**Mobile cobot welding station**

**Who and why**
- For job shops that weld small batches of brackets, frames and tube parts. They need a fixture table on wheels with a six-axis collaborative arm.
- They run and repair it themselves, with hand tools. Electronics in the arm must come out without dismantling the arm.

**Volume and maker**
- 300 stations a year.
- The maker is a machine builder with sheet metal, machining, moulding, casting and electronics at hand, in-house or at regular suppliers.

**Table**
- Clear area beside the arm: at least 850 x 650 mm, 800 to 1,050 mm above the floor.
- Carries 680 kg.
- Takes 5/8 inch fixture pins on a 2 inch grid.
- A place for thermal cutting that carries 500 N and folds away.
- Slag is cleared without lifting the top.
- Some lockable storage, and a starter set of clamps and supports for plate and for tube up to 25 mm.

**Arm**
- 12.5 kg at the tool flange, held without time limit in any pose.
- A 300 mm torch, pointing straight down, reaches the farthest corner of the table.
- Every joint turns at 100 deg/s or more, also under full load.
- If power fails at standstill, the tool sinks no more than 30 mm.
- IP54. No welding current through the arm.

**Fits**
- Separate control box: 48 V DC, 615 W at most.
- Tool flange: ISO 9409-1-50-4-M6.
- Arm base: four M8 on a 170 mm circle and two 8 mm dowels, to suit other stands.

**Moving**
- Passes a doorway 1.0 m wide and 2.0 m high.
- No more than 350 kg with its kit.
- Stands firm on a floor that is 10 mm uneven.

**Design reasoning**

**What the arm's place does to its reach**

The clear area decides where the arm stands. In the middle of the rear edge, a 254 mm foot plate would leave 483 mm on each side of a 1,219 mm top, well short of 850. I put it at the right edge, toward the back: 482.6 mm right of centre and 203.2 mm behind it. That leaves 965 x 762 mm in one piece.

The price is a longer arm. The far corner is now 1,239 mm from the base axis. Links of 612.7 and 571.6 mm and a wrist offset of 119.9 mm give 1,304 mm, 174 mm to one side of the base axis. Over that corner, the shoulder-to-wrist distance is 1,106 mm level out of 1,184 available, so the wrist can rise √(1184² − 1106²) = 422 mm above the shoulder. The flange then stands up to 524 mm above the top, enough for the torch.

**Torque at full stretch**

With the wrist at its farthest, the load hangs 1,351 mm from the shoulder: 12.5 x 9.81 x 1.351 = 166 N m. The arm's own weight brings this to an estimated 279 N m. The elbow needs about 133 N m and the first wrist joint about 23 N m.

A direct motor of 279 N m would not fit an arm, so each joint has a frameless motor and a strain wave gear. The ratio has little freedom. At 50 to 1 and 69% efficiency, the shoulder motor would need 279 / (50 x 0.69) = 8.1 N m; the chosen 100 x 28 mm motor gives 4.2. At 160 to 1 its 2,100 rpm would turn the joint at only 79 deg/s. At 100 to 1 it gives 290 N m, which I rate at 280 because the gear's average limit is 281.

Three module sizes cover six joints: large for base and shoulder (280 N m), medium for the elbow (138) and small for the wrists (29). The medium gear's 140 N m average rules it out for the shoulder. The base carries no weight moment about its vertical axis, but sharing the shoulder's module saves the operator a spare.

**Inside a joint**

One crossed roller bearing carries the output and its tilting moment. The motor shaft is hollow, with a ground tube through it. The tube keeps the leads off the spinning shaft and brings the output's angle to the rear, where one board reads both encoders.

The brake must hold without power. A sprung pin catches a six-toothed star on the motor shaft. One tooth pitch is 60 degrees at the motor and 0.6 at the joint. The star slips at 2.9 N m, or 290 N m at the shoulder. In a catch in motion the gear's friction adds to that: 290 / 0.69 = 420 N m, only 3% below the gear's 433 N m repeated peak. The clutch's spread has to be worked out too.

Housings and elbow bend are cast in A356 and bored, because the barrel, side branch and motor sleeve would waste most of a billet. The casting leaves 2.5 mm on machined faces. Link tubes are aluminium, 108 and 86 mm across with a 3 mm wall. At its bored end the upper tube sees 330 N m / 20,500 mm³ = 16 MPa at peak torque. Their end pieces are turned, bonded and pinned. Modules join by a spigot and radial screws under a rubber band, so a joint can be exchanged whole. The links' four spigots end 0.3 mm short of the floor of their rings: at full length, end and shoulder could both touch, and one might not seat.

**A top that carries current and pins**

The top is 15.88 mm S355 with 360 reamed holes of 15.9 mm at 50.8 mm pitch. The kit's 15 mm pins stay within its thickness; a 10 mm plate would be some 40 kg lighter, but they would stick out below. It is nitrided and oiled, with no insulating coat, because the welding return clamps to its edge. A 6.35 mm phenolic sheet under the arm plate and shouldered bushes round its four M12 bolts keep that current out of the arm.

**Frame, wheels and feet**

The top is screwed to 18 welded pads. Folded aprons, with two cross members between them, carry them to four angle legs. With 680 kg spread evenly, a long apron sees about 95 MPa where a pad notch and a slot coincide. The legs are bolted on, so a bent one can be changed.

Four castors are rated at 300 kg each. Station and load weigh 995 kg, more than three castors may take if one hangs free on an uneven floor. The full load therefore belongs on the four screw feet, rated at 800 kg each. They go 15 mm below the wheels' level and lift 20 mm for rolling. Carts do get rolled loaded, and with one castor free, two opposite ones can carry nearly everything. A plate on the front apron therefore limits the load to 200 kg while rolling: (315 + 200) / 2 = 258 kg on each. That takes all weight as centred, though the arm stands in a corner; how far off centre the load may lie must be calculated and added to the plate.

Stretched over the rear, the arm tips with at most 279 N m. The rest of the station, taken as centred, resists with 281 x 9.81 x 0.32 = 882 N m about the rear feet.

**Cutting beside the table**

A slatted tray hangs at the left end. With 500 N at its middle, each arm carries 82 N m between two bearing points 42.4 mm apart, or 1.9 kN. I don't trust a hand lever's friction with that. The raised tray drops 12 mm into notches, whose flanks bear on steel spacers; the levers only keep it there. One slat alone under 500 N sees 57.7 N m / 519 mm³ = 111 MPa.

**Storage and kit**

Sheet parts are laser cut and folded, which needs no tooling at 300 sets a year. A three-drawer chest, pegboard, clamp rack and shelves fill the frame. Two slag trays slide out at the back. Bins and joint caps are moulded, at 1,500 and 1,800 a year. The kit's stops, supports and clamps plug or bolt into the grid; its V blocks seat tube up to 28 mm on their flanks.

Gears, motors, bearings, encoders, force sensor, slides, castors, feet, ball lock bolts and locking pliers are bought.

**Leads, assembly and repair**

Two power leads and one data lead run from board to board through the hollow shafts and links. They unplug under each cap, which three screws hold. To change a board, the operator takes off the output encoder ring by its set screw, then resets it with a feeler gauge.

The cart is built from the bottom tray upward, and the top goes on before the arm. Joints are built as modules, then coupled from the base outward while the leads are fed through.

**Check against the brief**

None of the changes asked for in this text is in the model that follows yet. Clutches, joint boards, joint stops, shoulder and elbow torque, load plate, spark pan, slag chutes, tool housing and the buyer's answer on speed hold up its release.

- Clear area and height: met, 965 x 762 mm at 914 mm.
- 680 kg: to be tested, standing on the feet.
- Fixture grid: met, 15.9 mm holes for 15.875 mm pins, 50.8 mm apart.
- Cutting place, 500 N: load to be tested, catching the sparks missed. It folds down, but has no stays, and its sparks fall to the floor. A loose steel pan, hung below the slats and taken out before the tray is folded, must catch them. It can't stay on, as the folded slats hang only 13 mm from the screw heads on the legs. What it hangs from, clear of the legs when the tray is down, has to be worked out.
- Slag: missed, except above the trays. They lie under 792 mm of the top's 1,219 mm length; slag beyond them falls into the frame. Removable steel chutes must lead it into the trays, clear of the plastic bins. Their slope and their way past legs, pads and centre post have to be worked out. So has a catch for the outermost holes, which lie outside the frame: their slag falls to the floor and, at the right, onto the upper shelf.
- Lockable storage, starter set: met, with V blocks for 28 mm tube against 25 asked. Only the top drawer locks.
- 12.5 kg held in any pose: to be tested. The shoulder has 280 N m against an estimated 279, so practically no margin: a load centred 10 mm beyond the flange uses it up. The elbow has 138 against about 133. Stronger modules or a lighter arm must be worked out before release.
- Torch at the far corner: met, up to 524 mm under the flange against 300. Within 174 mm of the base axis a vertical torch cannot reach.
- 100 deg/s: missed at the shoulder when it lifts the stretched, loaded arm. 615 W x 0.69 / 279 N m allows 87 deg/s at best. 100 would take 279 x 1.745 / 0.69 = 706 W at the motor shaft, and more from the supply: does the buyer accept less than 87, to be measured, or allow a stronger supply, for which the 16 A base socket must grow too? Base and shoulder are rated at 120 and the rest at 180.
- Sinking at power loss: missed. 0.6 degrees at shoulder, elbow and wrist adds up to about 24 mm, but the shoulder's clutch holds only 4% more than the load, and any slip as it catches the arm comes on top. Falling a whole tooth gives the arm 279 x 0.0105 = 2.9 J. If the gear's friction doesn't help, the clutch slips 2.9 / (290 - 279) = 0.26 rad to take that up, some 350 mm at the tool. Shoulder and elbow need stronger clutches, whose torque has to be worked out against the gears' shock limits, and their boards must short the motor windings at power loss, so that the arm creeps to the next tooth instead of falling.
- IP54: to be tested; seams have bands and caps have gaskets.
- Welding current: met at the base by the insulated mount. The tool flange has no insulator, so the torch holder must bring one.
- Supply: met at 48 V and 615 W, at the cost of speed above.
- Tool flange and base pattern: met, four M6 on 50 mm with a 63 mm rim, and four M8 on 170 mm with two 8 mm dowels.
- Doorway: met, about 825 mm over swivelled castor pedals and 1,804 mm high with the upper arm upright and the forearm folded along the table.
- Mass: estimated at 315 kg, to be weighed with the pan and chutes, which aren't in that figure.
- Uneven floor: met, 15 mm.
- Repair of electronics: met for the six joint boards; missed for the tool board and the force sensor, which come out only after the last coupling is undone. The tool housing must let both out at its flange end without lengthening the wrist, as the shoulder has no torque to spare.

Other trade-offs remain. The joints have no hard stops, so the controller must count turns, keep the count without power and stop each joint within one turn either way, the elbow within 160 degrees of straight. If it loses the count, the leads can overtwist. That stays open: each joint needs a mechanical stop at the ends of its range, whose place has yet to be found. The large and medium gear cups rely on a friction shim to carry peak torque. Cut sheet edges need breaking by hand before coating.

design.py (build123d, millimetres) builds the pieces and their assembly, and ends with product, the parts list, where each made piece names the folder of its shop programs. Its other words: bodies: what moves as one, the first standing still; joins: how the copies of a body hold; joints: a tree, each at 0 in the pose drawn; stops: copies that meet at the end of a range; loops: pins that close a linkage; couples: gears, screws, belts and cables; cables: drawn only; order: each copy with the way it comes from, and how far; show: about six seconds of the product at work; carries: the load of its use; yearly: how many are made in a year; spec: the ratings, loads, sizes and flows of such a product; drives: what moves each axis; tools: tool points with their payload. Part 1 of 4:

FILE: design.py
"""Cobot welding cart: a fixture table on castors, with its storage, its clamp kit and a six-axis arm."""

import functools
import math
from collections import defaultdict, namedtuple
from types import SimpleNamespace as Sizes

from build123d import *


X, Y, Z = Vector(1, 0, 0), Vector(0, 1, 0), Vector(0, 0, 1)
SIDES = (-1, 1)
CUT = Mode.SUBTRACT

# ---------------------------------------------------------------- standards
PITCH = {2.5: 0.45, 3: 0.5, 4: 0.7, 5: 0.8, 6: 1, 8: 1.25, 10: 1.5, 12: 1.75, 16: 2}
CLEAR = {2.5: 2.9, 3: 3.4, 4: 4.5, 5: 5.5, 6: 6.6, 8: 9}
CAP_HEAD = {2.5: (4.5, 2), 3: (5.5, 2.5), 4: (7, 3), 5: (8.5, 4), 8: (13, 6), 12: (18, 10)}  # ISO 4762: head, key
BUTTON_HEAD = {3: (5.7, 2), 6: (10.5, 4), 8: (14, 5)}  # ISO 7380: head, key
NUT = {6: (10, 5.2), 8: (13, 6.8), 16: (24, 14.8)}  # ISO 4032: flats, height
INCH, LEAD_IN = 25.4, 0.5
SLIP, SPIGOT_SLIP = 0.04, 0.1  # taken off a pilot that slides into its bore, and off a coupling's spigot
SPIGOT_SHORT = 0.3  # taken off the end of a link's spigot, so that its shoulder seats
TIGHT = 0.01  # added to a ground seat that a bearing is pressed onto (k5)
SNUG, PRESSED = 0.02, 0.02  # play of a fit that centres (H7/g6); grip of a pin, bush or tube in its bore
BOND, RETAINED = 0.06, 0.02  # play of a seat that is bonded, and of a bearing that is set in retaining compound
FINE = 1  # pitch of the ring nuts, the clutch nuts and the sockets

# ---------------------------------------------------------------- table top
TOP_L, TOP_W, TOP_T, TOP_Z = 1219.2, 762, 15.88, 914  # nitrided black by a hardening shop, then only oiled: it carries the welding current
GRID, GRID_HOLE, GRID_COUNT = 50.8, 15.9, (24, 15)  # the 5/8 inch fixture system
TOP_UNDER = TOP_Z - TOP_T
PAD, PAD_T = 30, 12.7
LONG_PADS_X, LONG_PADS_Y = [k * GRID for k in (-9, -3, 3, 9)], 6.5 * GRID
END_PADS_X, END_PADS_Y = 11 * GRID, [k * GRID for k in (-5.5, 0, 5.5)]
CROSS_X, CROSS_PADS_Y = 5 * GRID, [k * GRID for k in (-2.5, 2.5)]
TOP_SCREWS = ([(x, s * LONG_PADS_Y) for s in SIDES for x in LONG_PADS_X] + [(s * CROSS_X, y) for s in SIDES for y in CROSS_PADS_Y]
              + [(s * END_PADS_X, y) for s in SIDES for y in END_PADS_Y])
SUNK = 0.4  # countersunk heads lie this far under the face

# ---------------------------------------------------------------- frame
LEG_T, FRAME_T, SHELF_T, PANEL_T, PEG_T, THIN_T = 3.42, 3.04, 2.66, 1.9, 1.52, 1.21  # gauges
FRAME_X, FRAME_Y = 571.5, 343  # from the middle to the legs' outer faces
INNER_X, INNER_Y = FRAME_X - LEG_T, FRAME_Y - LEG_T
LONG_HALF, END_HALF = FRAME_X - 9, FRAME_Y - 9
LEG_FACE, LEG_SIDE, LEG_Z, FRAME_Z = 76, 46, 100, 896
APRON_Z, END_APRON_Z, FLANGE = 796, 803, 40
RAIL_Z, RAIL_H, RAIL_SCREW_Z = 168, 50, 190
FLOOR_Z, RAIL_TOP = RAIL_Z - FRAME_T, RAIL_Z + RAIL_H
RAIL_SCREWS = [(25, RAIL_SCREW_Z), (60, RAIL_SCREW_Z)]  # from the leg's corner, above the floor
PIVOT, LEVER, TOP_LEG_SCREW = (20, 850), (50, 820), (50, 878)
APRON_SCREWS = [PIVOT, LEVER, TOP_LEG_SCREW]
ACCESSORY_X, ACCESSORY_Z = 37, [298 + 50 * k for k in range(10)]
SIDE_SCREW = 26
SIDE_Y = FRAME_Y - SIDE_SCREW
FOOT_AT, FOOT_PLATE_T, FOOT_D, FOOT_H = (32, 23), 12.7, 80, 145
POST_X, POST_FACE, POST_DEPTH, POST_SCREW_X, POST_SCREWS_Z = -1, 26, 122, -16, (RAIL_SCREW_Z, 815)
APRON_HOLE, APRON_HOLES = 5, [(INCH + k * GRID, 848) for k in range(9)] + [(INCH, 827), (INCH, 814), (440, 814)]  # on each side of the middle
TIE_SLOT, TIE_SLOTS_X, TIE_PAIR, TIE_SLOTS_Z = (4, 10), (3 * GRID, 9 * GRID), 20, (870, 823)
POST_HOLE, SPARE_HOLES_X = (-15, 781), (370, 446)
LOAD_PLATE = Sizes(w=120, h=36, t=1, x=-5 * GRID, z=805)  # on the front apron, below its row of holes
CASTOR = Sizes(x=348, y=285, wheel=125, width=42, tread=10, trail=38, plate=(114, 102), holes=(76.2, 76.2), t=3)
BEARER_W, BEARER_T = 120, 9.53  # carry each pair of castors across the floor
CASTOR_Z = FLOOR_Z - BEARER_T
CASTOR_BOLTS = [(a * CASTOR.x + c * CASTOR.holes[0] / 2, b * CASTOR.y + d * CASTOR.holes[1] / 2) for a in SIDES for b in SIDES for c in SIDES for d in SIDES]

# ---------------------------------------------------------------- shelves, pegboard, inner sheets
SHELF_OUT, SHELF_CHEEK, SHELF_LIP, SHELF_SCREWS = 395, 224, 23, (46, 191)
UPPER_SHELF_Z, LOWER_SHELF_Z = 871, 323
UPPER_SCREWS_Z, LOWER_SCREWS_Z = [UPPER_SHELF_Z - h for h in SHELF_SCREWS], [LOWER_SHELF_Z + h for h in SHELF_SCREWS]
END_SCREWS_Z, PEG_SCREW_Z = (UPPER_SCREWS_Z[0], 881), 249
PEG_Y, PEG_Z, PEG_TOP, PEG_PITCH, PEG_HOLE = -210, 179, 756, 38, 9.5
PEG_COLUMNS, PEG_ROWS = [19 + PEG_PITCH * k for k in range(15)], [217 + PEG_PITCH * k for k in range(14)]
PEG_POST_SCREWS, PEG_ROUND_HOLES_Z = [(-243, 245), (-243, 715)], (460, 506)
BIN = Sizes(w=100, out=112, h=62, lip=30, flat=85, floor=100, wall=2, draft=1.5, bead=3)
BIN_RIB = Sizes(ys=(-53, -47), w=2, proud=1.2, draft=0.5)  # a pair on each side takes a divider
LUG = Sizes(w=8, t=3, drop=5.5, gap=2)  # hooks over the lower edge of a pegboard hole
RACK_H, RACK_Z = 70, 458
DIVIDER_HALF, DIVIDER_TOP, DIVIDER_SCREWS_X, DIVIDER_FOOT = 522, 756, (-480, 60, 480), 18
STORE_Z, STORE_SCREW_Z, STORE_HALF = 420, ACCESSORY_Z[2], 548
SLAG = Sizes(x=262, w=396, front=-290, depth=22, rim=16, drop=10)

# ---------------------------------------------------------------- drawer chest
CHEST_X, CHEST_Y, CHEST_W, CHEST_H, STILE, HEADER, SILL = -243, -338, 428, 484, 15, 58, 10
CHEST_D = 308
CHEST_SCREW_X, CHEST_SCREW_Y, CHEST_FOOT_X, CHEST_FOOT = 150, 22, 180, 14
OPENING = CHEST_W / 2 - STILE - THIN_T
DRAWER_SET, LEDGE, DRAWER_D = 30, 20, 262
DRAWERS = [Sizes(name="Top", z=334, h=82, pan="Shallow"), Sizes(name="Middle", z=184, h=142, pan="Deep"), Sizes(name="Bottom", z=13, h=163, pan="Deep")]
PAN_H, PAN_UP, SLIDE_UP = {"Shallow": 60, "Deep": 115}, 3, 35
SLIDE = Sizes(h=27, l=250, deep=10, t=1, holes=(35, 215), opens=175)
RIVET_HOLE, LOCK_Z, LOCK_L = 4.2, 454, 20

# ---------------------------------------------------------------- cutting tray
TRAY_L, TRAY_TUBE, TRAY_WALL, TRAY_ARM_T, TRAY_GAP = 538, 38.1, 2, 4.76, 5
SLATS, SLAT_H = 14, 32
TRAY_NOTCH = 12  # the raised tray drops this far onto the levers' spacers
TRAY_SPACER = Sizes(d=24, bore=8.2, neck=12, neck_l=5.1)  # clamped to the leg by its collar; the arm bears on its neck, not on a thread
WASHER = {8: (8.4, 16, 1.6), 12: (13, 24, 2.5)}  # ISO 7089
TRAY_IN = TOP_L / 2 - (FRAME_X - PIVOT[0])  # from the pivot to the top's edge

# ---------------------------------------------------------------- clamp kit
PIN_D, PIN_L = 15.8, 15  # plugs into the 5/8 inch grid
V_BLOCK, V_PAD = Sizes(d=38, h=22, groove=10, hole=12), Sizes(d=36, h=14, groove=4, hole=0)
REST, MAGNET = Sizes(d=39, h=14), Sizes(d=20, h=5)
BRACKET = Sizes(w=25.4, l=100, foot=16, back=13, slot=(16, 76), tall=92, short=50, first=32, pitch=22.5, sink=18)
LOCK_BOLT = Sizes(ball_z=9, thread=(32, 51), pitch=1.5, collar_z=38, collar_h=7)  # grips 21 to 32.5: the top with a stop bar, or with either leg of a bracket
STOP_BAR = Sizes(l=122, w=26, t=6.35)
CLAMP = Sizes(socket=78, sunk=30, top=259, bar=(5 / 16 * INCH, 5 / 8 * INCH), arm_z=153, arm_t=12.7, reach=88, pad_z=103, head_z=209)
SIDE_CLAMP, SPINDLE_TIP, SPINDLE_HEAD = Sizes(d=22, h=66, screw_z=48, out=34), 9, 17
STOP_D, SHORT_STOP, TALL_STOP = 24, 42, 58
SWIVEL = Sizes(ball=8, neck=5.4, play=0.1, wall=0.8, rim=1.1, rolled=30, tilt=10)  # a spindle's ball, and the pad's rim that is rolled over it
PLIERS = {"Long": Sizes(reach=102, end=(122, 88)), "Short": Sizes(reach=60, end=(100, 96))}
PLIERS_PIN, PLIERS_ROOT, PLIERS_SCREW, PLIERS_TRAVEL, PLIERS_LUG = 24, (22, 53), 30, 10, 3
JAW_RIVET, LEVER_RIVET, TOGGLE_RIVET = (-1, 62), (-1, 86), (30, 82)

# ---------------------------------------------------------------- arm
ARM_AT, PLATE, PLATE_T, INSULATOR_T, INSULATOR_HOLE = (9.5 * GRID, 4 * GRID), 254, 31.75, 6.35, 16
PLATE_BOLTS = [(a * GRID, b * GRID) for a in SIDES for b in SIDES]  # from below
DOWEL_HOLE, DOWEL_SLOT, DOWEL_DEEP, DOWEL_ANGLE = 8.03, 12, 11, 45  # the foot has one hole and one slot
BASE_D, BASE_CIRCLE, BASE_RIM, BASE_SOCKET = 190, 170, 18, (-50, 10)  # four M8 on 170; the socket's angle and height
POCKET_R, POCKET_Z, POCKET_OUT = 8.5, 19, 18  # the V round each base bolt
SHOULDER_H, SHOULDER_OUT, UPPER_ARM, ELBOW_BACK, FOREARM, WRIST_1, WRIST_2, WRIST_3 = 180.7, 176, 612.7, 136.7, 571.6, 134.9, 119.9, 116.6
POSE = Sizes(base=222, shoulder=180, elbow=-26.5, wrist_1=223, wrist_2=-90, wrist_3=-90)
ELBOW_FOLD = 160  # each way from straight, until the forearm's end nears the shoulder
UPPER_TUBE, FORE_TUBE, TUBE_WALL, TUBE_PLUG = 107.95, 86, 3, 30
BORED_WALL, GLUE_LINE, CROSS_PIN = 2.4, 0.08, (4, 6)  # each tube end is bored for its plug, and pinned to it at the back
CLOCK_PIN = (4, 10)  # stands in each spigot, and enters a notch in the ring, under the band
SEAM, BAND_T, BAND_LIP, TAPE_T = 0.5, 1.5, 0.65, 0.5  # the band's lip spans the seam, squeezed by 23%
BAND_GRIP = 0.3
CAP_SLANT, CAP_TILT, CAP_WALL, CAP_DRAFT = 20, 7, 2.4, 1
GASKET_T, GASKET_DROP = 2, 1.4  # foam under each cap, squeezed by 34%
STOCK = 2.5  # left on cast faces that are machined
REAR_T, STAR_T, STAR_UP, CLUTCH_WASHER_T, BOARD_UP, BOARD_T = 6, 1.9, 3.2, 0.76, 13, 1.6
SHIM_T, CUP_RING_T, CLAMP_GAP = 0.2, 1.52, 0.2  # under and on the flexspline's boss; between output flange and hub
CAM_HUB, CAM_HUB_WALL, CLUTCH_WALL, CLUTCH_NUT_H, MOTOR_RING_H, OUTPUT_RING_H = 7, 4, 5, 3.2, 2.2, 4
READ_GAP = 1.3  # from the board to each encoder ring: a read head of 0.9, and 0.4 of air
WASHER_STRIP, WASHER_T, WASHER_PRELOAD = 0.4, 1.5, 0.2  # the wave washer's strip, its fitted height, and how far it is drawn into its seat
COIL_GAP, STATOR_LEDGE, ROTOR_OVER = 1.5, 1.3, 1  # air all round the windings; the stator's shoulder; the magnets' overhang
TUBE_STOP, TUBE_SEAL_W, SHAFT_NOSE, TAIL_BUSH_L = 1.5, 2.4, 2.8, 6
HUB_MOUTH = 1.2  # rounded where the leads leave the hub
POST_ANGLES, LEAD_ANGLE, LEAD_HOLE, LEAD_SLIT = (60, 180, 300), 200, 10, 4.8
SHAFT_PLUG_ANGLE, BRAKE_LEAD_ANGLE, TAB_SPREAD = 100, 135, 10
PIN_PITCH, HEADER_DEPTH, HEADER_PEG, PEG_AHEAD = 3, 8.9, 3, 4.32  # the motor's Micro-Fit header: its pins, behind its mouth, and its pegs, ahead of them
PIN_UP, PIN_STROKE, PIN_GAP, SOLENOID_EAR_T, GUIDE_EAR_T, GUIDE_FILLET = 4.5, 3, 0.5, 2, 4.5, 2.5
WRIST_BRAKE = Sizes(name="Brake", watts=1.5, l=13, w=11, plunger=3, pin=4, guide=7.94, screw=3, grams=(9, 1.4))
LARGE_BRAKE = Sizes(name="Large brake", watts=3, l=15, w=16, plunger=4, pin=6, guide=9.53, screw=4, grams=(15, 3.4))
TOOL = Sizes(d=90, web=24, sensor=(30, 47), face=63, step=6.5, circle=50, recess=31.5, socket_z=19)  # ISO 9409-1-50-4-M6
SENSOR = Sizes(d=68, boss=54, seat=3, pilot=2, circles=(56, 42), dowel=(4, 10), dowel_angles=(22.5, 67.5), slot=5)
TOOL_SEAL = Sizes(bore=76, groove=71.8, width=3.3, cord=2.5, z=49.5)  # squeezed by 16%
TOOL_BOARD = Sizes(r=32, flat=24, post=5, post_r=27, hole=10, hole_at=(0, -9))


def module(**given):
    """A joint size, with the places of its parts along the axis, measured from the housing's output face."""
    m = Sizes(**given)
    m.r = m.d / 2
    m.bearing_end = m.nut + m.cross[2]
    m.hub_s = m.nut + m.pilot
    m.cup_s = m.bearing_end + 2.5
    m.spline_s = m.cup_s + m.gear.cup
    m.cam_s = m.spline_s - CAM_HUB
    m.front_s = m.spline_s + m.gear.w
    m.web_s = m.front_s + m.front_t
    m.web_end = m.web_s + 12
    m.ball_s = m.front_s + 2 + m.seal[1]
    m.retainer_s = m.ball_s - m.retainer.t
    m.floor_s = m.web_s + m.floor
    m.stack_s = m.floor_s + COIL_GAP + m.motor.coil
    m.rotor_s = m.stack_s - ROTOR_OVER
    m.rear_ball_s = m.stack_s + m.motor.stack + ROTOR_OVER + 1.5
    m.rear_s = m.stack_s + m.motor.stack + m.motor.coil + COIL_GAP
    m.deck_s = m.rear_s + REAR_T
    m.star_s = m.deck_s + STAR_UP
    m.disc_s = m.star_s - CLUTCH_WASHER_T - m.disc.fitted
    m.clutch_s = m.star_s + STAR_T + CLUTCH_WASHER_T
    m.board_s = m.deck_s + BOARD_UP
    m.shaft_end = m.board_s - READ_GAP
    m.motor_ring_s = m.shaft_end - MOTOR_RING_H
    m.shaft_s = m.cam_s - m.clip.t - 0.1 - SHAFT_NOSE
    m.key_s = (m.cam_s + m.front_s) / 2
    m.reader_s = m.board_s + BOARD_T + READ_GAP
    m.tube_end = m.reader_s + OUTPUT_RING_H
    m.seat_s = m.board_s + BOARD_T + m.cap_post + CAP_WALL
    m.sleeve = m.motor.d / 2 + 2 * m.rear_screw + 1.5
    m.lead_r = (m.motor.d + m.motor.gap_d) / 4
    m.throat = min(m.gear.circle / 2 - m.gear.screw - 1, m.motor.d / 2 - 3)
    m.ring_seat = m.journal - min(2, 0.1 * m.journal)
    m.tube_seal = m.tube.d + 3
    m.thread = m.cross[1] + 4
    return m


# A gear's torques are nominal, greatest average and repeated peak. rated is what the motor gives through it without end, at 69% and no more than
# that average; peak is the maker's limit. slip is the brake clutch's torque: through the gear it holds the stretched, loaded arm, and stays under the
# gear's repeated peak even with the gear's own friction. A read head has its name, its pole width and the pole pairs of the ring's master track.
# d, out, branch, rim, crown and ring shape the outside
LARGE = module(name="Large", shell="Large", d=151, out=83.5, branch=92, rim=54, crown=86, ring=14, wall=5, spigot=135, radial=(5, 12), radial_screws=16,
               cross=(80, 120, 16), nut=9, pilot=3, out_circle=64, out_screw=(5, 25), cup_screw=16, spline_screw=30, front_t=4.5, floor=16.5,
               gear=Sizes(size="32, high torque", d=110, w=14, circle=100, screw=5, screws=16, pitch=81.3, cup=23.8, boss=52, boss_t=7, bore=26, boss_circle=40,
                          torque=(178, 281, 433), grams=(435, 178, 240)),
               motor=Sizes(d=100, stack=28, coil=5.5, gap_d=76, bore=62, torque=4.2, rpm=2100, amps=24, pins=3, lead=2.4, grams=(460, 250, 290)),
               journal=28, key=(3, 12), clip=Sizes(groove=26.6, t=1.5), disc=Sizes(d=46, bore=28.5, t=1, free=2.2, fitted=1.6), slip=2.9, dowel=(6, 16),
               retainer=Sizes(groove=28.9, width=0.8, t=0.64, wall=2.2), washer_free=3,
               ball=(30, 42, 7), seal=(37, 4), tube=Sizes(d=20, stock=13 / 16 * INCH, wall=1.6, bush=23), shaft_bore=21.5, rear_screw=4, star=28, brake=LARGE_BRAKE,
               encoder=56, head=("iC-MU", 1.28, 64), tabs=(6.3, 4.8), post_r=58, cap_post=5, rated=280, peak=330, speed=120)
MEDIUM = module(name="Medium", shell="Medium", d=117, out=70.5, branch=76, rim=41, crown=68, ring=12, wall=4.5, spigot=103, radial=(4, 10), radial_screws=16,
                cross=(60, 90, 13), nut=7, pilot=3, out_circle=47, out_screw=(5, 25), cup_screw=12, spline_screw=20, front_t=4, floor=10.2,
                gear=Sizes(size="25, high torque", d=85, w=10, circle=75, screw=4, screws=16, pitch=63.5, cup=21.8, boss=40, boss_t=5.5, bore=20, boss_circle=30,
                           torque=(87, 140, 204), grams=(205, 84, 110)),
                motor=Sizes(d=80, stack=20, coil=5, gap_d=61, bore=50, torque=2, rpm=3100, amps=17, pins=2, lead=2.1, grams=(210, 135, 140)),
                journal=22, key=(3, 12), clip=Sizes(groove=21, t=1.2), disc=Sizes(d=36, bore=22.4, t=0.8, free=1.7, fitted=1.2), slip=1.4, dowel=(5, 16),
                retainer=Sizes(groove=23.9, width=0.7, t=0.53, wall=1.7), washer_free=3,
                ball=(25, 37, 7), seal=(32, 4), tube=Sizes(d=15, stock=5 / 8 * INCH, wall=1.6, bush=17), shaft_bore=16, rear_screw=3, star=23, brake=LARGE_BRAKE,
                encoder=35, head=("iC-MU150", 1.5, 32), tabs=(6.3, 4.8), post_r=44, cap_post=5, rated=138, peak=150, speed=180)
SMALL = module(name="Small", shell="Small", d=92, out=56.4, branch=63, rim=34, crown=60, ring=12, wall=4, spigot=80, radial=(4, 10), radial_screws=8,
               cross=(60, 76, 8), nut=7, pilot=2, out_circle=46, out_screw=(4, 20), cup_screw=10, spline_screw=16, front_t=3.5, floor=4.5,
               gear=Sizes(size="20", d=70, w=7.5, circle=62, screw=3, screws=12, pitch=50.8, cup=21.3, boss=32, boss_t=4.5, bore=16, boss_circle=24,
                          torque=(40, 49, 82), grams=(130, 56, 75)),
               motor=Sizes(d=50, stack=14, coil=4, gap_d=35, bore=26, torque=0.42, rpm=3500, amps=5, pins=1, lead=1.4, grams=(81, 30, 47)),
               journal=14, key=(2, 10), clip=Sizes(groove=13.4, t=1), disc=Sizes(d=26, bore=14.2, t=0.6, free=1.3, fitted=0.95), slip=0.55, dowel=(4, 12),
               retainer=Sizes(groove=16.3, width=0.6, t=0.46, wall=1.1), washer_free=2.1,
               ball=(17, 26, 5), seal=(23, 3), tube=Sizes(d=9, stock=3 / 8 * INCH, wall=0.9, bush=11), shaft_bore=10, rear_screw=3, star=18, brake=WRIST_BRAKE,
               encoder=30, head=("iC-MU", 1.28, 32), tabs=(4.8, 2.8), post_r=33, cap_post=5, rated=29, peak=54, speed=180)
LONG = module(**{**vars(SMALL), "shell": "Long", "out": SMALL.out + WRIST_1 - WRIST_2, "cap_post": 20})  # wrist 1: the small joint in a longer housing
BEND = Sizes(name="Bend", d=105, r=52.5, branch=72.5, ring=12, spigot=92, radial=(4, 10), radial_screws=16)  # the elbow bend's coupling to the forearm
BEND_FACE = ELBOW_BACK - MEDIUM.out - SEAM
BASE_H = SHOULDER_H - LARGE.out - SEAM
TOOL_L = WRIST_3 - SMALL.out - SEAM
CUP_SCREWS, OUTPUT_SCREWS, SPIGOT_RIM, OUTPUT_WEB = 8, 8, 7, 4
WEB_ROOT_R, WEB_RIM_R = 3, 2  # where the output flange's web meets its boss and its rim
FLARE, COLLAR, FORE_FLARE, WRIST_COLLAR = 32, 10, 12, 5  # how much of each tube end shows


# ================================================================ sketches and features that the pieces share
Bore = namedtuple("Bore", "at along d depth thread sink ream fine", defaults=(0, 0, False, False))


def outline(points, plane=Plane.XY):
    """A closed sketch through points (u, v), or (u, v, radius) where the corner is round."""
    with BuildSketch(plane) as sketch:
        Polygon(*[p[:2] for p in points], align=None)
        for u, v, radius in [p for p in points if len(p) == 3]:
            fillet(sketch.vertices().sort_by_distance((u, v, 0))[0], radius)
    return sketch.sketch


ACROSS = {"x": (Plane.YZ, X), "y": (Plane.XZ, Y), "z": (Plane.XY, Z)}


def prism(points, axis, start, end, mode=Mode.ADD):
    """Extrudes an outline along an axis; its points are in the two other coordinates."""
    plane, way = ACROSS[axis]
    extrude(outline(points, Plane(way * start, plane.x_dir, plane.z_dir)), end - start, dir=way, mode=mode)


def block(xs, ys, zs, mode=Mode.ADD):
    prism([(xs[0], ys[0]), (xs[1], ys[0]), (xs[1], ys[1]), (xs[0], ys[1])], "z", *zs, mode)


def turned(points, at=Plane.XY, mode=Mode.ADD):
    """Revolves an outline of (radius, height) about a plane's normal."""
    revolve(outline(points, Plane(at.origin, at.x_dir, -at.y_dir)), Axis(at.origin, at.z_dir), mode=mode)


def ring(bore, outside, start, end, at=Plane.XY, mode=Mode.ADD):
    turned([(bore / 2, start), (outside / 2, start), (outside / 2, end), (bore / 2, end)], at, mode)


def rod(d, start, end, mode=Mode.ADD):
    way = Vector(end) - Vector(start)
    ring(0, d, 0, way.length, Plane(start, z_dir=way), mode)


def folded(line, t):
    """The section of a sheet that lies to the left of a line with square corners; the inner bend radius is t."""
    spots = [Vector(*p) for p in line]
    lefts = [Z.cross(b - a).normalized() for a, b in zip(spots, spots[1:])]
    near, far = [line[0]], [tuple(spots[0] + lefts[0] * t)[:2]]
    for spot, before, after in zip(spots[1:], lefts, lefts[1:]):
        outside = before.cross(after).Z > 0
        near.append((spot.X, spot.Y, 2 * t if outside else t))
        far.append((*tuple(spot + (before + after) * t)[:2], t if outside else 2 * t))
    return near + [line[-1], tuple(spots[-1] + lefts[-1] * t)[:2]] + far[::-1]


def pierce(spots, size, axis, start, end, square=False):
    """Cuts holes along an axis: round ones of a diameter, or slots or rectangles of a size (u, v) in the two other coordinates."""
    plane, way = ACROSS[axis]
    with BuildSketch(Plane(way * start, plane.x_dir, plane.z_dir)) as holes:
        with Locations(*spots):
            if square:
                Rectangle(*size)
            elif isinstance(size, tuple):
                SlotOverall(max(size), min(size), rotation=90 * (size[1] > size[0]))
            else:
                Circle(size / 2)
    extrude(holes.sketch, end - start, dir=way, mode=CUT)


def tap_drill(d, fine=False):
    return round(d - (FINE if fine else PITCH[d]) + 0.001, 1)


@functools.cache
def drilled_room(d, depth, thread, sink, fine):
    core = (tap_drill(d, fine) if thread else d) / 2
    mouth = [(sink / 2, -0.01), (sink / 2, 0), (d / 2, (sink - d) / 2)] if sink else [(d / 2, -0.01)]
    with BuildPart() as room:
        turned([(0, -0.01), *mouth, *([(d / 2, thread), (core, thread)] if thread else []), (core, depth), (0, depth + 0.6 * core)])
    return room.part


def drill(bores):
    add([Plane(b.at, z_dir=b.along).location * drilled_room(b.d, b.depth, b.thread, b.sink, b.fine) for b in bores], mode=CUT)


def tapped(at, along, d, thread):
    return Bore(at, along, d, thread + 1.6 * PITCH[d], thread)


def tapped_through(at, along, d, thickness):
    return tapped(at, along, d, thickness + 2.2 * PITCH[d])


def polar(radius, angle, z=0):
    return Vector(radius * math.cos(math.radians(angle)), radius * math.sin(math.radians(angle)), z)


def circle(d, count, z=0, start=0):
    return [polar(d / 2, start + 360 * k / count, z) for k in range(count)]


def tan(degrees):
    return math.tan(math.radians(degrees))


# ================================================================ arm: skin
# A joint is drawn about the point where its axis (z, toward the cap) meets its branch (x).
def branch_face(m):
    return Plane((m.branch, 0, 0), x_dir=Z, z_dir=X)


def radial_ways(c, face):
    """For each screw of a coupling, its point on the axis and the way outward."""
    middle = face.origin - face.z_dir * c.ring / 2
    return [(middle, face.x_dir * p.X + face.y_dir * p.Y) for p in circle(2, c.radial_screws, start=180 / c.radial_screws)]


def ring_radius(c):
    return c.r - BAND_T - TAPE_T


def ring_holes(c, face):
    d = c.radial[0]
    return [Bore(at + way * ring_radius(c), -way, CLEAR[d], ring_radius(c) - c.spigot / 2 + 1, sink=2.24 * d + 2 * SUNK) for at, way in radial_ways(c, face)]


def spigot_holes(c, face):
    pin = Bore(face.origin + face.x_dir * c.spigot / 2 - face.z_dir * c.ring / 2, -face.x_dir, CLOCK_PIN[0] - PRESSED, SPIGOT_RIM + 2, ream=True)
    return [pin] + [tapped_through(at + way * c.spigot / 2, -way, c.radial[0], SPIGOT_RIM) for at, way in radial_ways(c, face)]


def notch_depth(c):
    return (c.ring + CLOCK_PIN[0] + 1) / 2


def clock_notch(c, face):
    half = (CLOCK_PIN[0] + SLIP) / 2
    extrude(outline([(c.spigot / 2 - 1, -half), (c.r, -half), (c.r, half), (c.spigot / 2 - 1, half)], face), notch_depth(c), dir=-face.z_dir, mode=CUT)


def socket_line(c):
    """The bore of a coupling ring, from its face inward."""
    return [(c.spigot / 2 + LEAD_IN, 0), (c.spigot / 2, -LEAD_IN), (c.spigot / 2, -c.ring)]


def coupling_ring(c, face):
    """Turns the ring that takes the next spigot and carries the seam band."""
    turned([(0, 20), (c.r + 8, 20), (c.r + 8, -c.ring), (ring_radius(c), -c.ring), (ring_radius(c), 0), *socket_line(c), (0, -c.ring)], face, CUT)
    clock_notch(c, face)
    drill(ring_holes(c, face))


def rim_plane(m, lift=0):
    return Plane((0, 0, m.rim + lift), (1, 0, tan(CAP_SLANT)), (-tan(CAP_SLANT), 0, 1))


def housing_skin(m):
    """Barrel and branch with their blend, longer than the housing at all three ends."""
    with BuildPart() as skin:
        Cylinder(m.r, 2 * m.out + 60, rotation=(0, 0, 180))
        ring(0, m.d - 1.5, -m.branch, 20, branch_face(m))
        fillet([e for e in skin.edges() if e.geom_type not in (GeomType.CIRCLE, GeomType.LINE)], 6)
    return skin.part


def housing_room(m):
    """The cored hollow: gear room, motor sleeve, the room round it and the way into the branch"""
    gear, inside, throat, motor = m.gear.d / 2 - STOCK, m.r - m.wall, m.throat - STOCK, m.motor.d / 2 - STATOR_LEDGE - STOCK
    at = Plane.XY.offset(-m.out)
    with BuildPart() as room:
        ring(0, m.spigot - 8, -m.branch, 30, branch_face(m))
        turned([(0, -1), (m.r - 1, -1), (m.r - 1, m.web_end), (m.sleeve + 3, m.web_end), (m.sleeve + 3, 250), (0, 250)], at, CUT)
        turned([(0, -30), (gear, -30), (gear, m.bearing_end + 4), (inside, m.bearing_end + 7, 3), (inside, m.front_s - 7, 3), (gear, m.front_s - 4),
                (gear, m.web_s - STOCK, 2), (throat, m.web_s - STOCK), (throat, m.floor_s + STOCK), (motor, m.floor_s + STOCK), (motor, m.rear_s + STOCK),
                (m.sleeve, m.rear_s + STOCK), (m.sleeve, m.web_end, 2), (inside, m.web_end, 2), (inside, m.out + m.r + 35), (0, m.out + m.r + 35)], Plane(at.origin, -X, Z))
    return room.part


def sleeve_stock(m):
    """The motor's sleeve stands above the low side of the rim, inside the cap"""
    with BuildPart() as sleeve:
        ring(0, 2 * m.sleeve + 2, 0, m.rear_s + STOCK - m.out + 1)
    return sleeve.part


def gear_bore(m):
    """Ring nut's thread and relief, bearing seat and gear seat, from the output face inward"""
    nut, seat, gear = m.thread / 2, m.cross[1] / 2, m.gear.d / 2
    line = [(nut, 0), (nut, m.nut - 2), (nut + 0.2, m.nut - 2), (nut + 0.2, m.nut), (seat + LEAD_IN, m.nut), (seat, m.nut + LEAD_IN),
            (seat, m.bearing_end), (gear, m.bearing_end), (gear, m.web_s)]
    return [(r, s - m.out) for r, s in line]


def motor_bore(m):
    """The stator's seat and shoulder, the windings' room and the throat, from the sleeve's end inward"""
    seat = (m.motor.d + BOND) / 2
    line = [(seat + LEAD_IN, m.rear_s), (seat, m.rear_s - LEAD_IN), (seat, m.stack_s), (seat - STATOR_LEDGE, m.stack_s), (seat - STATOR_LEDGE, m.floor_s),
            (m.throat, m.floor_s), (m.throat, m.web_s - 1)]
    return [(r, s - m.out) for r, s in line]


def rear_screws(m, z):
    return circle(m.sleeve + m.motor.d / 2, 4, z, 45)


def housing_holes(m):
    return ([tapped(p, Z, m.gear.screw, m.spline_screw - m.gear.w - m.front_t + 1.3) for p in circle(m.gear.circle, m.gear.screws, m.web_s - m.out)]
            + [tapped(p, -Z, m.rear_screw, 7.5) for p in rear_screws(m, m.rear_s - m.out)])


def make_housing(m):
    with BuildPart() as housing:
        add(housing_skin(m))
        split(bisect_by=rim_plane(m, -GASKET_DROP), keep=Keep.BOTTOM)
        add(sleeve_stock(m))
        add(housing_room(m), mode=CUT)
        front, back = gear_bore(m), motor_bore(m)
        turned([(0, -m.out - 40), (m.r + 9, -m.out - 40), (m.r + 9, -m.out), *front, (0, front[-1][1])], mode=CUT)
        turned([(0, back[0][1] + 5), (m.sleeve + 1, back[0][1] + 5), (m.sleeve + 1, back[0][1]), *back, (0, back[-1][1])], mode=CUT)
        coupling_ring(m, branch_face(m))
        drill(housing_holes(m))
    return housing.part


def cap_dome(m, inset=0):
    """The cap's drafted side and tilted crown, or the room inside them."""
    low, sphere = m.rim - m.r * tan(CAP_SLANT) - 2, 9 * m.r
    with BuildPart() as dome:
        turned([(0, low), (m.r - 0.4 - inset, low), (m.r - 0.4 - inset - 100 * tan(CAP_DRAFT), low + 100), (0, low + 100)])
        with Locations(Z * m.crown - Vector(-tan(CAP_TILT), 0, 1).normalized() * sphere):
            Sphere(sphere - inset, rotation=(90, 0, 0), mode=Mode.INTERSECT)
        fillet([e for e in dome.edges() if e.geom_type not in (GeomType.CIRCLE, GeomType.LINE)], 0.16 * m.r - inset)
    return dome.part


def cap_screws(m):
    return [polar(m.post_r, angle, m.seat_s - m.out) for angle in POST_ANGLES]


def cap_outside(m):
    low = m.rim - m.r * tan(CAP_SLANT) - 2
    with BuildPart() as cap:
        turned([(0, low), (m.r + 0.7, low), (m.r + 0.7 - 100 * tan(CAP_DRAFT), low + 100), (0, low + 100)])  # bead round the rim
        split(bisect_by=rim_plane(m, 3.5), keep=Keep.BOTTOM)
        add(cap_dome(m))
        split(bisect_by=rim_plane(m), keep=Keep.TOP)
        for seat in cap_screws(m):  # screw wells
            turned([(0, -CAP_WALL), (1.7, -CAP_WALL), (1.75, 0), (3.4, 0), (4, 30), (0, 30)], Plane(seat), CUT)
    return cap.part


def cap_inside(m):
    with BuildPart() as room:
        add(cap_dome(m, CAP_WALL))
        for seat in cap_screws(m):
            turned([(0, -CAP_WALL), (5.2, -CAP_WALL), (5.9, 30), (0, 30)], Plane(seat), CUT)
    return room.part


def make_cap(m):
    with BuildPart() as cap:
        add(cap_outside(m))
        add(cap_inside(m), mode=CUT)
    return cap.part


def rim_oval(r):
    """A barrel's slanted section, in eight arcs."""
    points = [(p.X / math.cos(math.radians(CAP_SLANT)), p.Y) for p in circle(2 * r, 16)]
    with BuildSketch() as oval:
        with BuildLine():
            for k in range(0, 16, 2):
                ThreePointArc(points[k - 1], points[k], points[k + 1])
        make_face()
    return oval.sketch


def make_cap_gasket(m):
    with BuildPart() as gasket:  # self-adhesive
        extrude(rim_oval(m.r - 0.5), GASKET_T, dir=Z)
        extrude(rim_oval(m.r - m.wall), GASKET_T, dir=Z, mode=CUT)
    return gasket.part


def make_band(c):
    bore = c.r - BAND_T - BAND_GRIP
    with BuildPart() as band:
        turned([(bore, -c.ring), (c.r, -c.ring), (c.r, -0.3), (c.r - 0.6, BAND_LIP), (c.r - 1.3, BAND_LIP), (bore, 0)])
    return band.part


def make_slide_ring(c):
    with BuildPart() as tape:
        ring(2 * ring_radius(c), c.d - 2 * BAND_T, -c.ring, 0)
    return tape.part


def base_line():
    top, r = BASE_H - LARGE.ring, BASE_D / 2
    return [(LARGE.spigot / 2 + 4, 0), (r - 1, 0), (r, 1), (r, BASE_RIM), (LARGE.r + 0.5, top), (ring_radius(LARGE), top), (ring_radius(LARGE), BASE_H),
            *[(radius, BASE_H + z) for radius, z in socket_line(LARGE)], (LARGE.spigot / 2 - 4, top), (LARGE.spigot / 2 - 4, top - 10), (LARGE.spigot / 2 + 4, top - 35)]


def base_dowels():
    return circle(BASE_CIRCLE, 2, 0, DOWEL_ANGLE)


def base_holes():
    angle, height = BASE_SOCKET
    return [Bore(p, Z, CLEAR[8], POCKET_Z + 1) for p in circle(BASE_CIRCLE, 4)] + [Bore(polar(BASE_D / 2, angle, height), -polar(1, angle), 12, 27, 14, fine=True)]


BASE_DOWEL_HOLE = Bore(base_dowels()[0], Z, DOWEL_HOLE, DOWEL_DEEP, ream=True)


def make_base_foot():
    tip = POCKET_R * math.sqrt(2)
    pocket = outline([(-tip, 0, POCKET_R), (POCKET_OUT, -POCKET_OUT - tip), (POCKET_OUT, POCKET_OUT + tip)])
    with BuildPart() as foot:
        turned(base_line())
        with BuildSketch(Plane.XY.offset(POCKET_Z)):
            with PolarLocations(BASE_CIRCLE / 2, 4):
                add(pocket)
        extrude(amount=BASE_H, mode=CUT)
        with BuildSketch(), Locations(base_dowels()[1]):
            SlotOverall(DOWEL_SLOT, DOWEL_HOLE, rotation=DOWEL_ANGLE)
        extrude(amount=DOWEL_DEEP, mode=CUT)
        clock_notch(LARGE, Plane.XY.offset(BASE_H))
        drill([BASE_DOWEL_HOLE] + base_holes() + ring_holes(LARGE, Plane.XY.offset(BASE_H)))
    return foot.part


def bend_body(wall=0, past=20):
    """The elbow bend, lofted round its inner corner, with a straight stub at each end."""
    corner = Vector(BEND.branch - BEND.ring, 0, BEND_FACE - MEDIUM.ring)
    sections = []
    for k in range(7):
        share, angle = (1 - math.cos(math.pi * k / 6)) / 2, math.radians(15 * k)
        outward = Vector(-math.cos(angle), 0, -math.sin(angle))
        plane = Plane(corner + outward * (corner.X + (corner.Z - corner.X) * share), -outward, (math.sin(angle), 0, -math.cos(angle)))
        with BuildSketch(plane) as section:
            Circle(MEDIUM.r + (BEND.r - MEDIUM.r) * share - wall * (1 + 1.2 * (2 * share - 1) ** 4))  # the wall grows toward the rings
        sections.append(section.sketch)
    with BuildPart() as bend:
        loft(sections)
        extrude(sections[0], MEDIUM.ring + past, dir=Z)
        extrude(sections[-1], BEND.ring + past, dir=X)
    return bend.part


def make_elbow_bend():
    with BuildPart() as bend:
        add(bend_body(past=STOCK))
        add(bend_body(MEDIUM.wall), mode=CUT)
        coupling_ring(MEDIUM, Plane.XY.offset(BEND_FACE))
        coupling_ring(BEND, branch_face(BEND))
    return bend.part


def spigot_line(c):
    """A spigot from its hollow round its end, in the coordinates of the ring that takes it."""
    r = c.spigot / 2
    return [(r - SPIGOT_RIM, -c.ring), (r - SPIGOT_SLIP / 2 - LEAD_IN, -c.ring), (r - SPIGOT_SLIP / 2, LEAD_IN - c.ring)]


def tube_end_holes(c, tube, length, back):
    return spigot_holes(c, Plane.XY) + [Bore(back * (tube / 2 - BORED_WALL) + Z * (length + TUBE_PLUG / 2), -back, CROSS_PIN[0] - PRESSED, 10, ream=True)]


def make_tube_end(c, tube, length, back):
    """Joins a link tube to a coupling ring: spigot, flare, and a plug that is bonded into the tube and clocked by a pin at the back."""
    plug, neck, hollow = tube / 2 - BORED_WALL - GLUE_LINE, tube / 2 + 0.8, c.spigot / 2 - SPIGOT_RIM
    bore = min(plug - 4, hollow - 1)
    with BuildPart() as end:
        turned([*[(r, z + SPIGOT_SHORT) for r, z in spigot_line(c)], ((c.spigot - SPIGOT_SLIP) / 2, 0), (ring_radius(c), 0), (ring_radius(c), SEAM), (c.r - 0.3, SEAM),
                (c.r - 0.3, SEAM + 0.13 * length, 0.2 * length), (neck, 0.8 * length, 0.3 * length), (neck, length),
                (plug, length), (plug, length + TUBE_PLUG - 1), (plug - 1, length + TUBE_PLUG), (bore, length + TUBE_PLUG), (bore, 0.8 * length), (hollow, 0)])
        drill(tube_end_holes(c, tube, length, back))
    return end.part


UPPER_TUBE_L = UPPER_ARM - LARGE.branch - FLARE - MEDIUM.branch - COLLAR
FORE_TUBE_L = FOREARM - BEND.branch - FORE_FLARE - SMALL.branch - WRIST_COLLAR


def link_tube_holes(d, length, back):
    """Reamed in one jig, so that the axes at the link's two ends come parallel."""
    return [Bore(back * d / 2 + Z * z, -back, CROSS_PIN[0], TUBE_WALL + 2, ream=True) for z in (TUBE_PLUG / 2, length - TUBE_PLUG / 2)]


def make_link_tube(d, length, back):
    with BuildPart() as tube:
        ring(d - 2 * TUBE_WALL, d, 0, length)
        for start in (0, length - TUBE_PLUG - 1):
            ring(0, d - 2 * BORED_WALL, start, start + TUBE_PLUG + 1, mode=CUT)
        drill(link_tube_holes(d, length, back))
    return tube.part


TOOL_RING = Plane((0, 0, 0), X, -Z)


def sensor_screws(z):
    return circle(SENSOR.circles[0], 4, z, 67.5)


def sensor_dowels(z):
    return [polar(SENSOR.circles[0] / 2, SENSOR.dowel_angles[0], z)]


def flange_screws(z):
    return circle(SENSOR.circles[1], 4, z, 22.5)


def flange_dowels(z):
    return [polar(SENSOR.circles[1] / 2, SENSOR.dowel_angles[1], z)]


def tool_posts(z):
    return [polar(TOOL_BOARD.post_r, angle, z) for angle in (-45, 45, 180)]


def tool_housing_holes():
    web = TOOL.sensor[0] - TOOL.web
    return (ring_holes(SMALL, TOOL_RING) + [Bore(p, Z, CLEAR[4], web + 1) for p in sensor_screws(TOOL.web)] + [tapped_through(p, Z, 3, web) for p in tool_posts(TOOL.web)]
            + [Bore(p, Z, SENSOR.dowel[0] - PRESSED, web + 1, ream=True) for p in sensor_dowels(TOOL.web)]
            + [tapped_through((TOOL.d / 2, 0, TOOL.socket_z), -X, 8, 9.5)._replace(fine=True)])


def make_tool_housing():
    r, end, bore, seat, floor = TOOL.d / 2, TOOL_L - TOOL.step, TOOL_SEAL.bore / 2, (SENSOR.d + SNUG) / 2, TOOL.sensor[0]
    with BuildPart() as housing:
        turned([*[(radius, -z) for radius, z in socket_line(SMALL)][::-1], (ring_radius(SMALL), 0), (ring_radius(SMALL), SMALL.ring), (r, SMALL.ring), (r, end - 4), (r - 4, end),
                (bore + 0.6, end), (bore, end - 1.5), (bore, floor + SENSOR.seat), (seat + LEAD_IN, floor + SENSOR.seat), (seat, floor + SENSOR.seat - LEAD_IN), (seat, floor),
                (15, floor), (15, TOOL.web), (36, TOOL.web), (36, SMALL.ring)])
        clock_notch(SMALL, TOOL_RING)
        drill(tool_housing_holes())
    return housing.part


def tool_flange_holes():
    back = TOOL.sensor[1]
    return ([tapped(p, -Z, 6, 8.5) for p in circle(TOOL.circle, 4, TOOL_L, 45)] + [Bore((TOOL.circle / 2, 0, TOOL_L), -Z, 6, 7, ream=True)]
            + [tapped(p, Z, 4, 8.2) for p in flange_screws(back)] + [Bore(p, Z, SENSOR.dowel[0] - PRESSED, 7, ream=True) for p in flange_dowels(back)])


def make_tool_flange():
    """ISO 9409-1-50-4-M6. Its back is centred on the force sensor's boss."""
    r, step, recess, back = TOOL.face / 2, TOOL_L - TOOL.step, TOOL.recess / 2, TOOL.sensor[1]
    rim, seat, skirt = TOOL_SEAL.bore / 2 - SEAM, (SENSOR.boss + SNUG) / 2, back - SENSOR.pilot
    with BuildPart() as flange:
        turned([(0, back), (seat, back), (seat, skirt + 0.3), (seat + 0.3, skirt), (rim, skirt), (rim, step), (r, step), (r, TOOL_L - LEAD_IN), (r - LEAD_IN, TOOL_L),
                (recess + LEAD_IN, TOOL_L), (recess, TOOL_L - LEAD_IN), (recess, TOOL_L - 6), (0, TOOL_L - 6)])
        ring(TOOL_SEAL.groove, TOOL.d, *[TOOL_SEAL.z + s * TOOL_SEAL.width / 2 for s in SIDES], mode=CUT)
        drill(tool_flange_holes())
    return flange.part


def make_tool_seal():
    with BuildPart() as seal:
        Torus((TOOL_SEAL.groove + TOOL_SEAL.cord) / 2, TOOL_SEAL.cord / 2)
    return seal.part


def make_force_sensor():
    """Each face is centred by its pilot, and clocked by one dowel in a radial slot."""
    (back, front), r, boss, dowel = TOOL.sensor, SENSOR.d / 2, SENSOR.boss / 2, SENSOR.dowel[0] + SNUG
    with BuildPart() as sensor:
        turned([(0, back), (r - 0.3, back), (r, back + 0.3), (r, front - 3), (boss, front - 3), (boss, front - 0.3), (boss - 0.3, front), (0, front)])
        pierce(sensor_screws(0), 4, "z", back, back + 11.5)
        pierce(flange_screws(0), 8, "z", back, front - 5)
        pierce(flange_screws(0), CLEAR[4], "z", back, front)
        for d, angle, z in zip(SENSOR.circles, SENSOR.dowel_angles, (back, front - 6)):
            with BuildSketch(Plane.XY.offset(z)), PolarLocations(d / 2, 1, angle):
                SlotOverall(SENSOR.slot, dowel)
            extrude(amount=6, mode=CUT)
    return sensor.part


Socket = namedtuple("Socket", "mouth way")  # on top of a board: where its plug enters, and the way that it faces
TOOL_PLUGS = Sizes(bus=Socket(X * -13, X), sensor=Socket(Y * -19, Y), tool=Socket(X * 19, X))


def make_tool_board():
    b = TOOL_BOARD
    with BuildPart() as board:
        ring(0, 2 * b.r, 0, BOARD_T)
        block((b.flat, b.r), (-b.r, b.r), (0, BOARD_T), CUT)
        pierce(tool_posts(0), 3.2, "z", 0, BOARD_T)
        pierce([b.hole_at], b.hole, "z", 0, BOARD_T)
    return board.part


def make_socket(thread, length, proud, pins):
    """A round panel socket, screwed in from outside."""
    with BuildPart() as socket:
        turned([(0, -length), (thread / 2, -length), (thread / 2, 0), (thread / 2 + 1, 0), (thread / 2 + 1, proud), (thread / 2 - 1, proud), (thread / 2 - 1, 1), (0, 1)])
        pierce(circle(thread / 2, pins), thread / 10, "z", -3, 1)
    return socket.part


def arm_plate_holes():
    return ([tapped(p, -Z, 8, 18) for p in circle(BASE_CIRCLE, 4, PLATE_T)] + [Bore(p + Z * PLATE_T, -Z, 7.98, 13, ream=True) for p in base_dowels()]
            + [tapped((x, y, 0), Z, 12, 22) for x, y in PLATE_BOLTS])


def make_arm_plate():
    with BuildPart() as plate:
        with BuildSketch():
            RectangleRounded(PLATE, PLATE, 3)
        extrude(amount=PLATE_T)
        drill(arm_plate_holes())
    return plate.part


def make_insulator():
    with BuildPart() as sheet:
        with BuildSketch():
            RectangleRounded(PLATE, PLATE, 3)
        extrude(amount=INSULATOR_T)
        pierce(PLATE_BOLTS, INSULATOR_HOLE, "z", 0, INSULATOR_T)
    return sheet.part


def make_insulating_bush():
    with BuildPart() as bush:
        turned([(6.2, -3), (12, -3), (12, 0), (7.8, 0), (7.8, 17), (6.2, 17)])
    return bush.part


# ================================================================ arm: inside of a joint, drawn from the housing's output face
def race(m):
    return (m.cross[0] + m.cross[1]) / 4 - 0.5


def make_cross_ring(m, outer):
    """A ring of the crossed roller bearing; the rollers are drawn as a ridge on the inner one"""
    bore, outside, width = m.cross
    middle, roller = m.nut + width / 2, 0.25 * width
    track, back = (race(m) + 0.25, outside / 2) if outer else (race(m), bore / 2)
    edge = back + (-LEAD_IN if outer else LEAD_IN)
    with BuildPart() as part:
        turned([(track, m.nut), (edge, m.nut), (back, m.nut + LEAD_IN), (back, m.bearing_end - LEAD_IN), (edge, m.bearing_end), (track, m.bearing_end),
                (track, middle + roller), (track + roller, middle), (track, middle - roller)])
    return part.part


def ring_nut_holes(m):
    return [Bore(p, Z, 2.5, 3) for p in circle(m.thread / 2 + race(m) + 0.5, 4, 0.3)]  # for a pin spanner


def make_ring_nut(m):
    r, nose = m.thread / 2, m.cross[1] / 2 - 0.5
    with BuildPart() as nut:
        turned([(race(m) + 1, 0.3), (r - 0.7, 0.3), (r, 1), (r, m.nut - 1.5), (r - 0.7, m.nut - 0.8), (nose, m.nut - 0.8), (nose, m.nut), (race(m) + 1, m.nut)])
        drill(ring_nut_holes(m))
    return nut.part


OUTPUT_RING = Plane.XY.offset(-SEAM)

def output_flange_holes(m):
    face = m.hub_s - CLAMP_GAP
    return (spigot_holes(m, OUTPUT_RING) + [Bore(p, -Z, CLEAR[m.out_screw[0]], face + OUTPUT_WEB + 1) for p in circle(m.out_circle, OUTPUT_SCREWS, face, 22.5)]
            + [Bore(p, -Z, m.dowel[0] + 0.02, face + OUTPUT_WEB + 1, ream=True) for p in circle(m.out_circle, 2, face)])


def make_output_flange(m):
    """Its pilot stops short of the hub, so that the screws clamp the bearing's inner ring between the two."""
    pilot, shoulder, bore, face = (m.cross[0] - SLIP) / 2, race(m) - 1, m.shaft_bore / 2 + 5.5, m.hub_s - CLAMP_GAP
    with BuildPart() as flange:
        turned([*[(r, z - SEAM) for r, z in spigot_line(m)], ((m.spigot - SPIGOT_SLIP) / 2, -SEAM), (shoulder, -SEAM, WEB_ROOT_R), (shoulder, m.nut), (pilot, m.nut), (pilot, face - LEAD_IN),
                (pilot - LEAD_IN, face), (bore, face), (bore, 1 - OUTPUT_WEB), (bore + 1, -OUTPUT_WEB), (m.spigot / 2 - SPIGOT_RIM, -OUTPUT_WEB, WEB_RIM_R)])
        drill(output_flange_holes(m))
    return flange.part


def hub_holes(m):
    return ([tapped_through(p, Z, m.out_screw[0], m.cup_s - m.hub_s) for p in circle(m.out_circle, OUTPUT_SCREWS, m.hub_s, 22.5)]
            + [tapped_through(p, Z, m.gear.screw, m.cup_s - m.hub_s) for p in circle(m.gear.boss_circle, CUP_SCREWS, m.hub_s)]
            + [Bore(p, Z, m.dowel[0] - 0.02, m.cup_s - m.hub_s + 1, ream=True) for p in circle(m.out_circle, 2, m.hub_s)])


def make_hub(m):
    seat, pilot, bore, lip = m.cross[0] / 2, (m.gear.bore - SLIP) / 2, (m.tube.d - PRESSED) / 2, m.tube.stock / 2 - m.tube.wall
    with BuildPart() as hub:
        turned([(lip, m.hub_s, HUB_MOUTH), (seat - LEAD_IN, m.hub_s), (seat, m.hub_s + LEAD_IN), (seat, m.bearing_end), (race(m) - 1, m.bearing_end), (race(m) - 1, m.cup_s - SHIM_T),
                (pilot, m.cup_s - SHIM_T), (pilot, m.cup_s + 2.5), (pilot - LEAD_IN, m.cup_s + 3), (bore + 0.3, m.cup_s + 3), (bore, m.cup_s + 2.5),
                (bore, m.hub_s + TUBE_STOP), (lip, m.hub_s + TUBE_STOP)])
        drill(hub_holes(m))
    return hub.part


def make_cable_tube(m):
    """Shields the leads from the rotor shaft and brings the output's angle to the board. Ground all along, for the hub, the seal and the tail bush."""
    r, bore, start = m.tube.d / 2, m.tube.stock / 2 - m.tube.wall, m.hub_s + TUBE_STOP
    with BuildPart() as tube:
        turned([(bore, start), (r - 0.3, start), (r, start + 0.8), (r, m.tube_end - 0.8), (r - 0.3, m.tube_end), (bore, m.tube_end)])
    return tube.part


def make_circular_spline(m):
    g = m.gear
    with BuildPart() as spline:
        ring(1.002 * g.pitch, g.d, m.spline_s, m.front_s)
        chamfer(spline.edges().filter_by(GeomType.CIRCLE).group_by(SortBy.RADIUS)[-1], LEAD_IN)
        pierce(circle(g.circle, g.screws), CLEAR[g.screw], "z", m.spline_s, m.front_s)
    return spline.part


def make_flexspline(m):
    g, r, s = m.gear, 0.4965 * m.gear.pitch, m.cup_s
    with BuildPart() as cup:
        turned([(g.bore / 2 + LEAD_IN, s), (g.boss / 2, s), (g.boss / 2, s + 1), (r - 0.4, s + 1, 2.4), (r - 0.4, m.spline_s - 1), (r, m.spline_s), (r, m.front_s), (r - 1.2, m.front_s),
                (r - 1.2, s + 1.8, 1.6), (g.boss / 2, s + 1.8), (g.boss / 2, s + g.boss_t), (g.bore / 2, s + g.boss_t), (g.bore / 2, s + LEAD_IN)])
        pierce(circle(g.boss_circle, CUP_SCREWS), CLEAR[g.screw], "z", s, s + g.boss_t)
    return cup.part


def make_cup_ring(m, t):
    """The ring under the heads of the flexspline's screws, and the friction shim under its boss."""
    g = m.gear
    with BuildPart() as washer:
        ring(g.bore + 0.2, g.boss, 0, t)
        pierce(circle(g.boss_circle, CUP_SCREWS), CLEAR[g.screw], "z", 0, t)
    return washer.part


def make_circlip(m):
    """DIN 471."""
    r, band = m.clip.groove / 2, 1 + 0.08 * m.journal
    with BuildPart() as clip:
        with BuildSketch():
            Circle(r + band)
            with Locations(*[(r + band, s * 2.8) for s in SIDES]):
                Circle(1.8)
                Circle(0.85, mode=CUT)
            Circle(r, mode=CUT)
            with Locations((r, 0)):
                Rectangle(r, 1.6, mode=CUT)
        extrude(amount=m.clip.t)
    return clip.part


def make_retaining_ring(m):
    """A light one-turn ring without lugs, between the seal and the front bearing; it takes the wave generator's thrust toward the motor."""
    r = m.retainer.groove / 2
    with BuildPart() as retainer:
        with BuildSketch():
            Circle(r + m.retainer.wall)
            Circle(r, mode=CUT)
            with Locations((r, 0)):
                Rectangle(r, 1.2, mode=CUT)
        extrude(amount=m.retainer.t)
    return retainer.part


def key_floor(m):
    return m.journal / 2 - 0.6 * m.key[0]


def flat_floor(m):
    return m.ring_seat / 2


def flat_span(m):
    return m.disc_s + 0.6, m.motor_ring_s


def key_plane(m):
    return Plane((key_floor(m), 0, m.key_s), Z, X)


def make_key(width, length):
    """DIN 6885 A."""
    with BuildPart() as key:
        with BuildSketch():
            SlotOverall(length, width)
        extrude(amount=width)
    return key.part


def make_wave_generator(m):
    r, bore, balls, end = 0.4965 * m.gear.pitch - 1.3, m.journal / 2, 0.41 * m.gear.pitch, m.front_s - 0.3
    with BuildPart() as cam:
        turned([(bore, m.cam_s), (bore + CAM_HUB_WALL, m.cam_s), (bore + CAM_HUB_WALL, m.spline_s), (r, m.spline_s), (r, end),
                (balls + 1.5, end), (balls + 1.5, end - 2), (balls - 1.5, end - 2), (balls - 1.5, end), (bore + 0.2, end), (bore, end - 0.2)])
        block((0, key_floor(m) + m.key[0] + 0.2), [s * (m.key[0] + 0.01) / 2 for s in SIDES], (m.cam_s, m.front_s), CUT)
    return cam.part


def front_flange_holes(m):
    return [Bore(p, Z, CLEAR[m.gear.screw], m.front_t + 1) for p in circle(m.gear.circle, m.gear.screws, m.front_s)]


def make_front_flange(m):
    r, s, seat, seal, end = (m.gear.d - SLIP) / 2, m.front_s, (m.ball[1] + RETAINED) / 2, m.seal[0] / 2, m.ball_s + m.ball[2]
    with BuildPart() as flange:
        turned([(m.gear.pitch / 2 + 1, s), (r, s), (r, m.web_s - LEAD_IN), (r - LEAD_IN, m.web_s), (seat + 3.5, m.web_s), (seat + 3.5, end), (seat + 0.3, end), (seat, end - 0.3),
                (seat, m.ball_s), (seal - 0.8, m.ball_s), (seal - 0.8, m.ball_s - 1), (seal, m.ball_s - 1), (seal, s + 1.3), (seal + 0.3, s + 1), (m.gear.pitch / 2 + 1, s + 1)])
        drill(front_flange_holes(m))
    return flange.part


def shaft_blank(m, stock=0):
    """stock: what the lathe leaves for grinding, on the seats of the wave generator and of both bearings."""
    bore, end, seat, rotor = m.shaft_bore / 2, (m.journal - SLIP) / 2, (m.ball[0] + TIGHT) / 2, (m.motor.bore - BOND) / 2
    groove, front, land, nose = m.shaft_s + SHAFT_NOSE, m.ball_s + m.ball[2], seat + stock, (m.journal - SNUG) / 2 + stock
    seal, bush, tail = m.tube_seal / 2, m.tube.bush / 2, (m.ring_seat - RETAINED) / 2
    ring_groove = [(land, m.retainer_s), (m.retainer.groove / 2, m.retainer_s), (m.retainer.groove / 2, m.retainer_s + m.retainer.width), (land, m.retainer_s + m.retainer.width)]
    with BuildPart() as shaft:
        turned([(bore, m.shaft_s + TUBE_SEAL_W), (seal, m.shaft_s + TUBE_SEAL_W), (seal, m.shaft_s), (nose - 0.3 - stock, m.shaft_s), (nose, m.shaft_s + 0.3 + stock),
                (nose, groove), (m.clip.groove / 2, groove), (m.clip.groove / 2, m.cam_s), (nose, m.cam_s),
                (nose, m.front_s - 0.3), (seat - 0.3, m.front_s - 0.3), (land, m.front_s + 0.3 + 2 * stock), *ring_groove, (land, front), (seat + 1.3, front),
                (seat + 1.3, m.rotor_s - 1.5), (rotor + 1.5, m.rotor_s - 1.5), (rotor + 1.5, m.rotor_s), (rotor, m.rotor_s), (rotor, m.rear_ball_s - 2), (rotor - LEAD_IN, m.rear_ball_s - 1.5),
                (seat + 1.3, m.rear_ball_s - 1.5), (seat + 1.3, m.rear_ball_s), (land, m.rear_ball_s), (land, m.disc_s - 0.4 - 2 * stock), (seat - 0.2, m.disc_s), (end, m.disc_s),
                (end, m.motor_ring_s), (tail, m.motor_ring_s), (tail, m.shaft_end), (bush, m.shaft_end), (bush, m.shaft_end - TAIL_BUSH_L), (bore, m.shaft_end - TAIL_BUSH_L)])
    return shaft.part


def make_rotor_shaft(m):
    with BuildPart() as shaft:
        add(shaft_blank(m))
        add(key_plane(m).location * make_key(*m.key), mode=CUT)
        block((flat_floor(m), m.journal), (-m.journal, m.journal), flat_span(m), CUT)  # the flat that drives the two clutch washers
    return shaft.part


def make_ring(bore, outside, width, edge=0):
    """A bought round part: bearing ring, seal, washer, spacer, encoder ring, magnet or pin."""
    with BuildPart() as part:
        ring(bore, outside, 0, width)
        if edge:
            chamfer(part.edges().filter_by(GeomType.CIRCLE), edge)
    return part.part


def make_ball_ring(m, outer):
    """A ring of a ball bearing; the balls are drawn as a ridge on the inner one"""
    bore, outside, width = m.ball
    track, ball = bore / 2 + 0.16 * (outside - bore) + 0.05 * outer, 0.25 * width
    with BuildPart() as part:
        add(make_ring(2 * track, outside, width, 0.3) if outer else make_ring(bore, 2 * track, width, 0.3))
        turned([(track, width / 2 - ball), (track + ball, width / 2), (track, width / 2 + ball)], mode=CUT if outer else Mode.ADD)
    return part.part
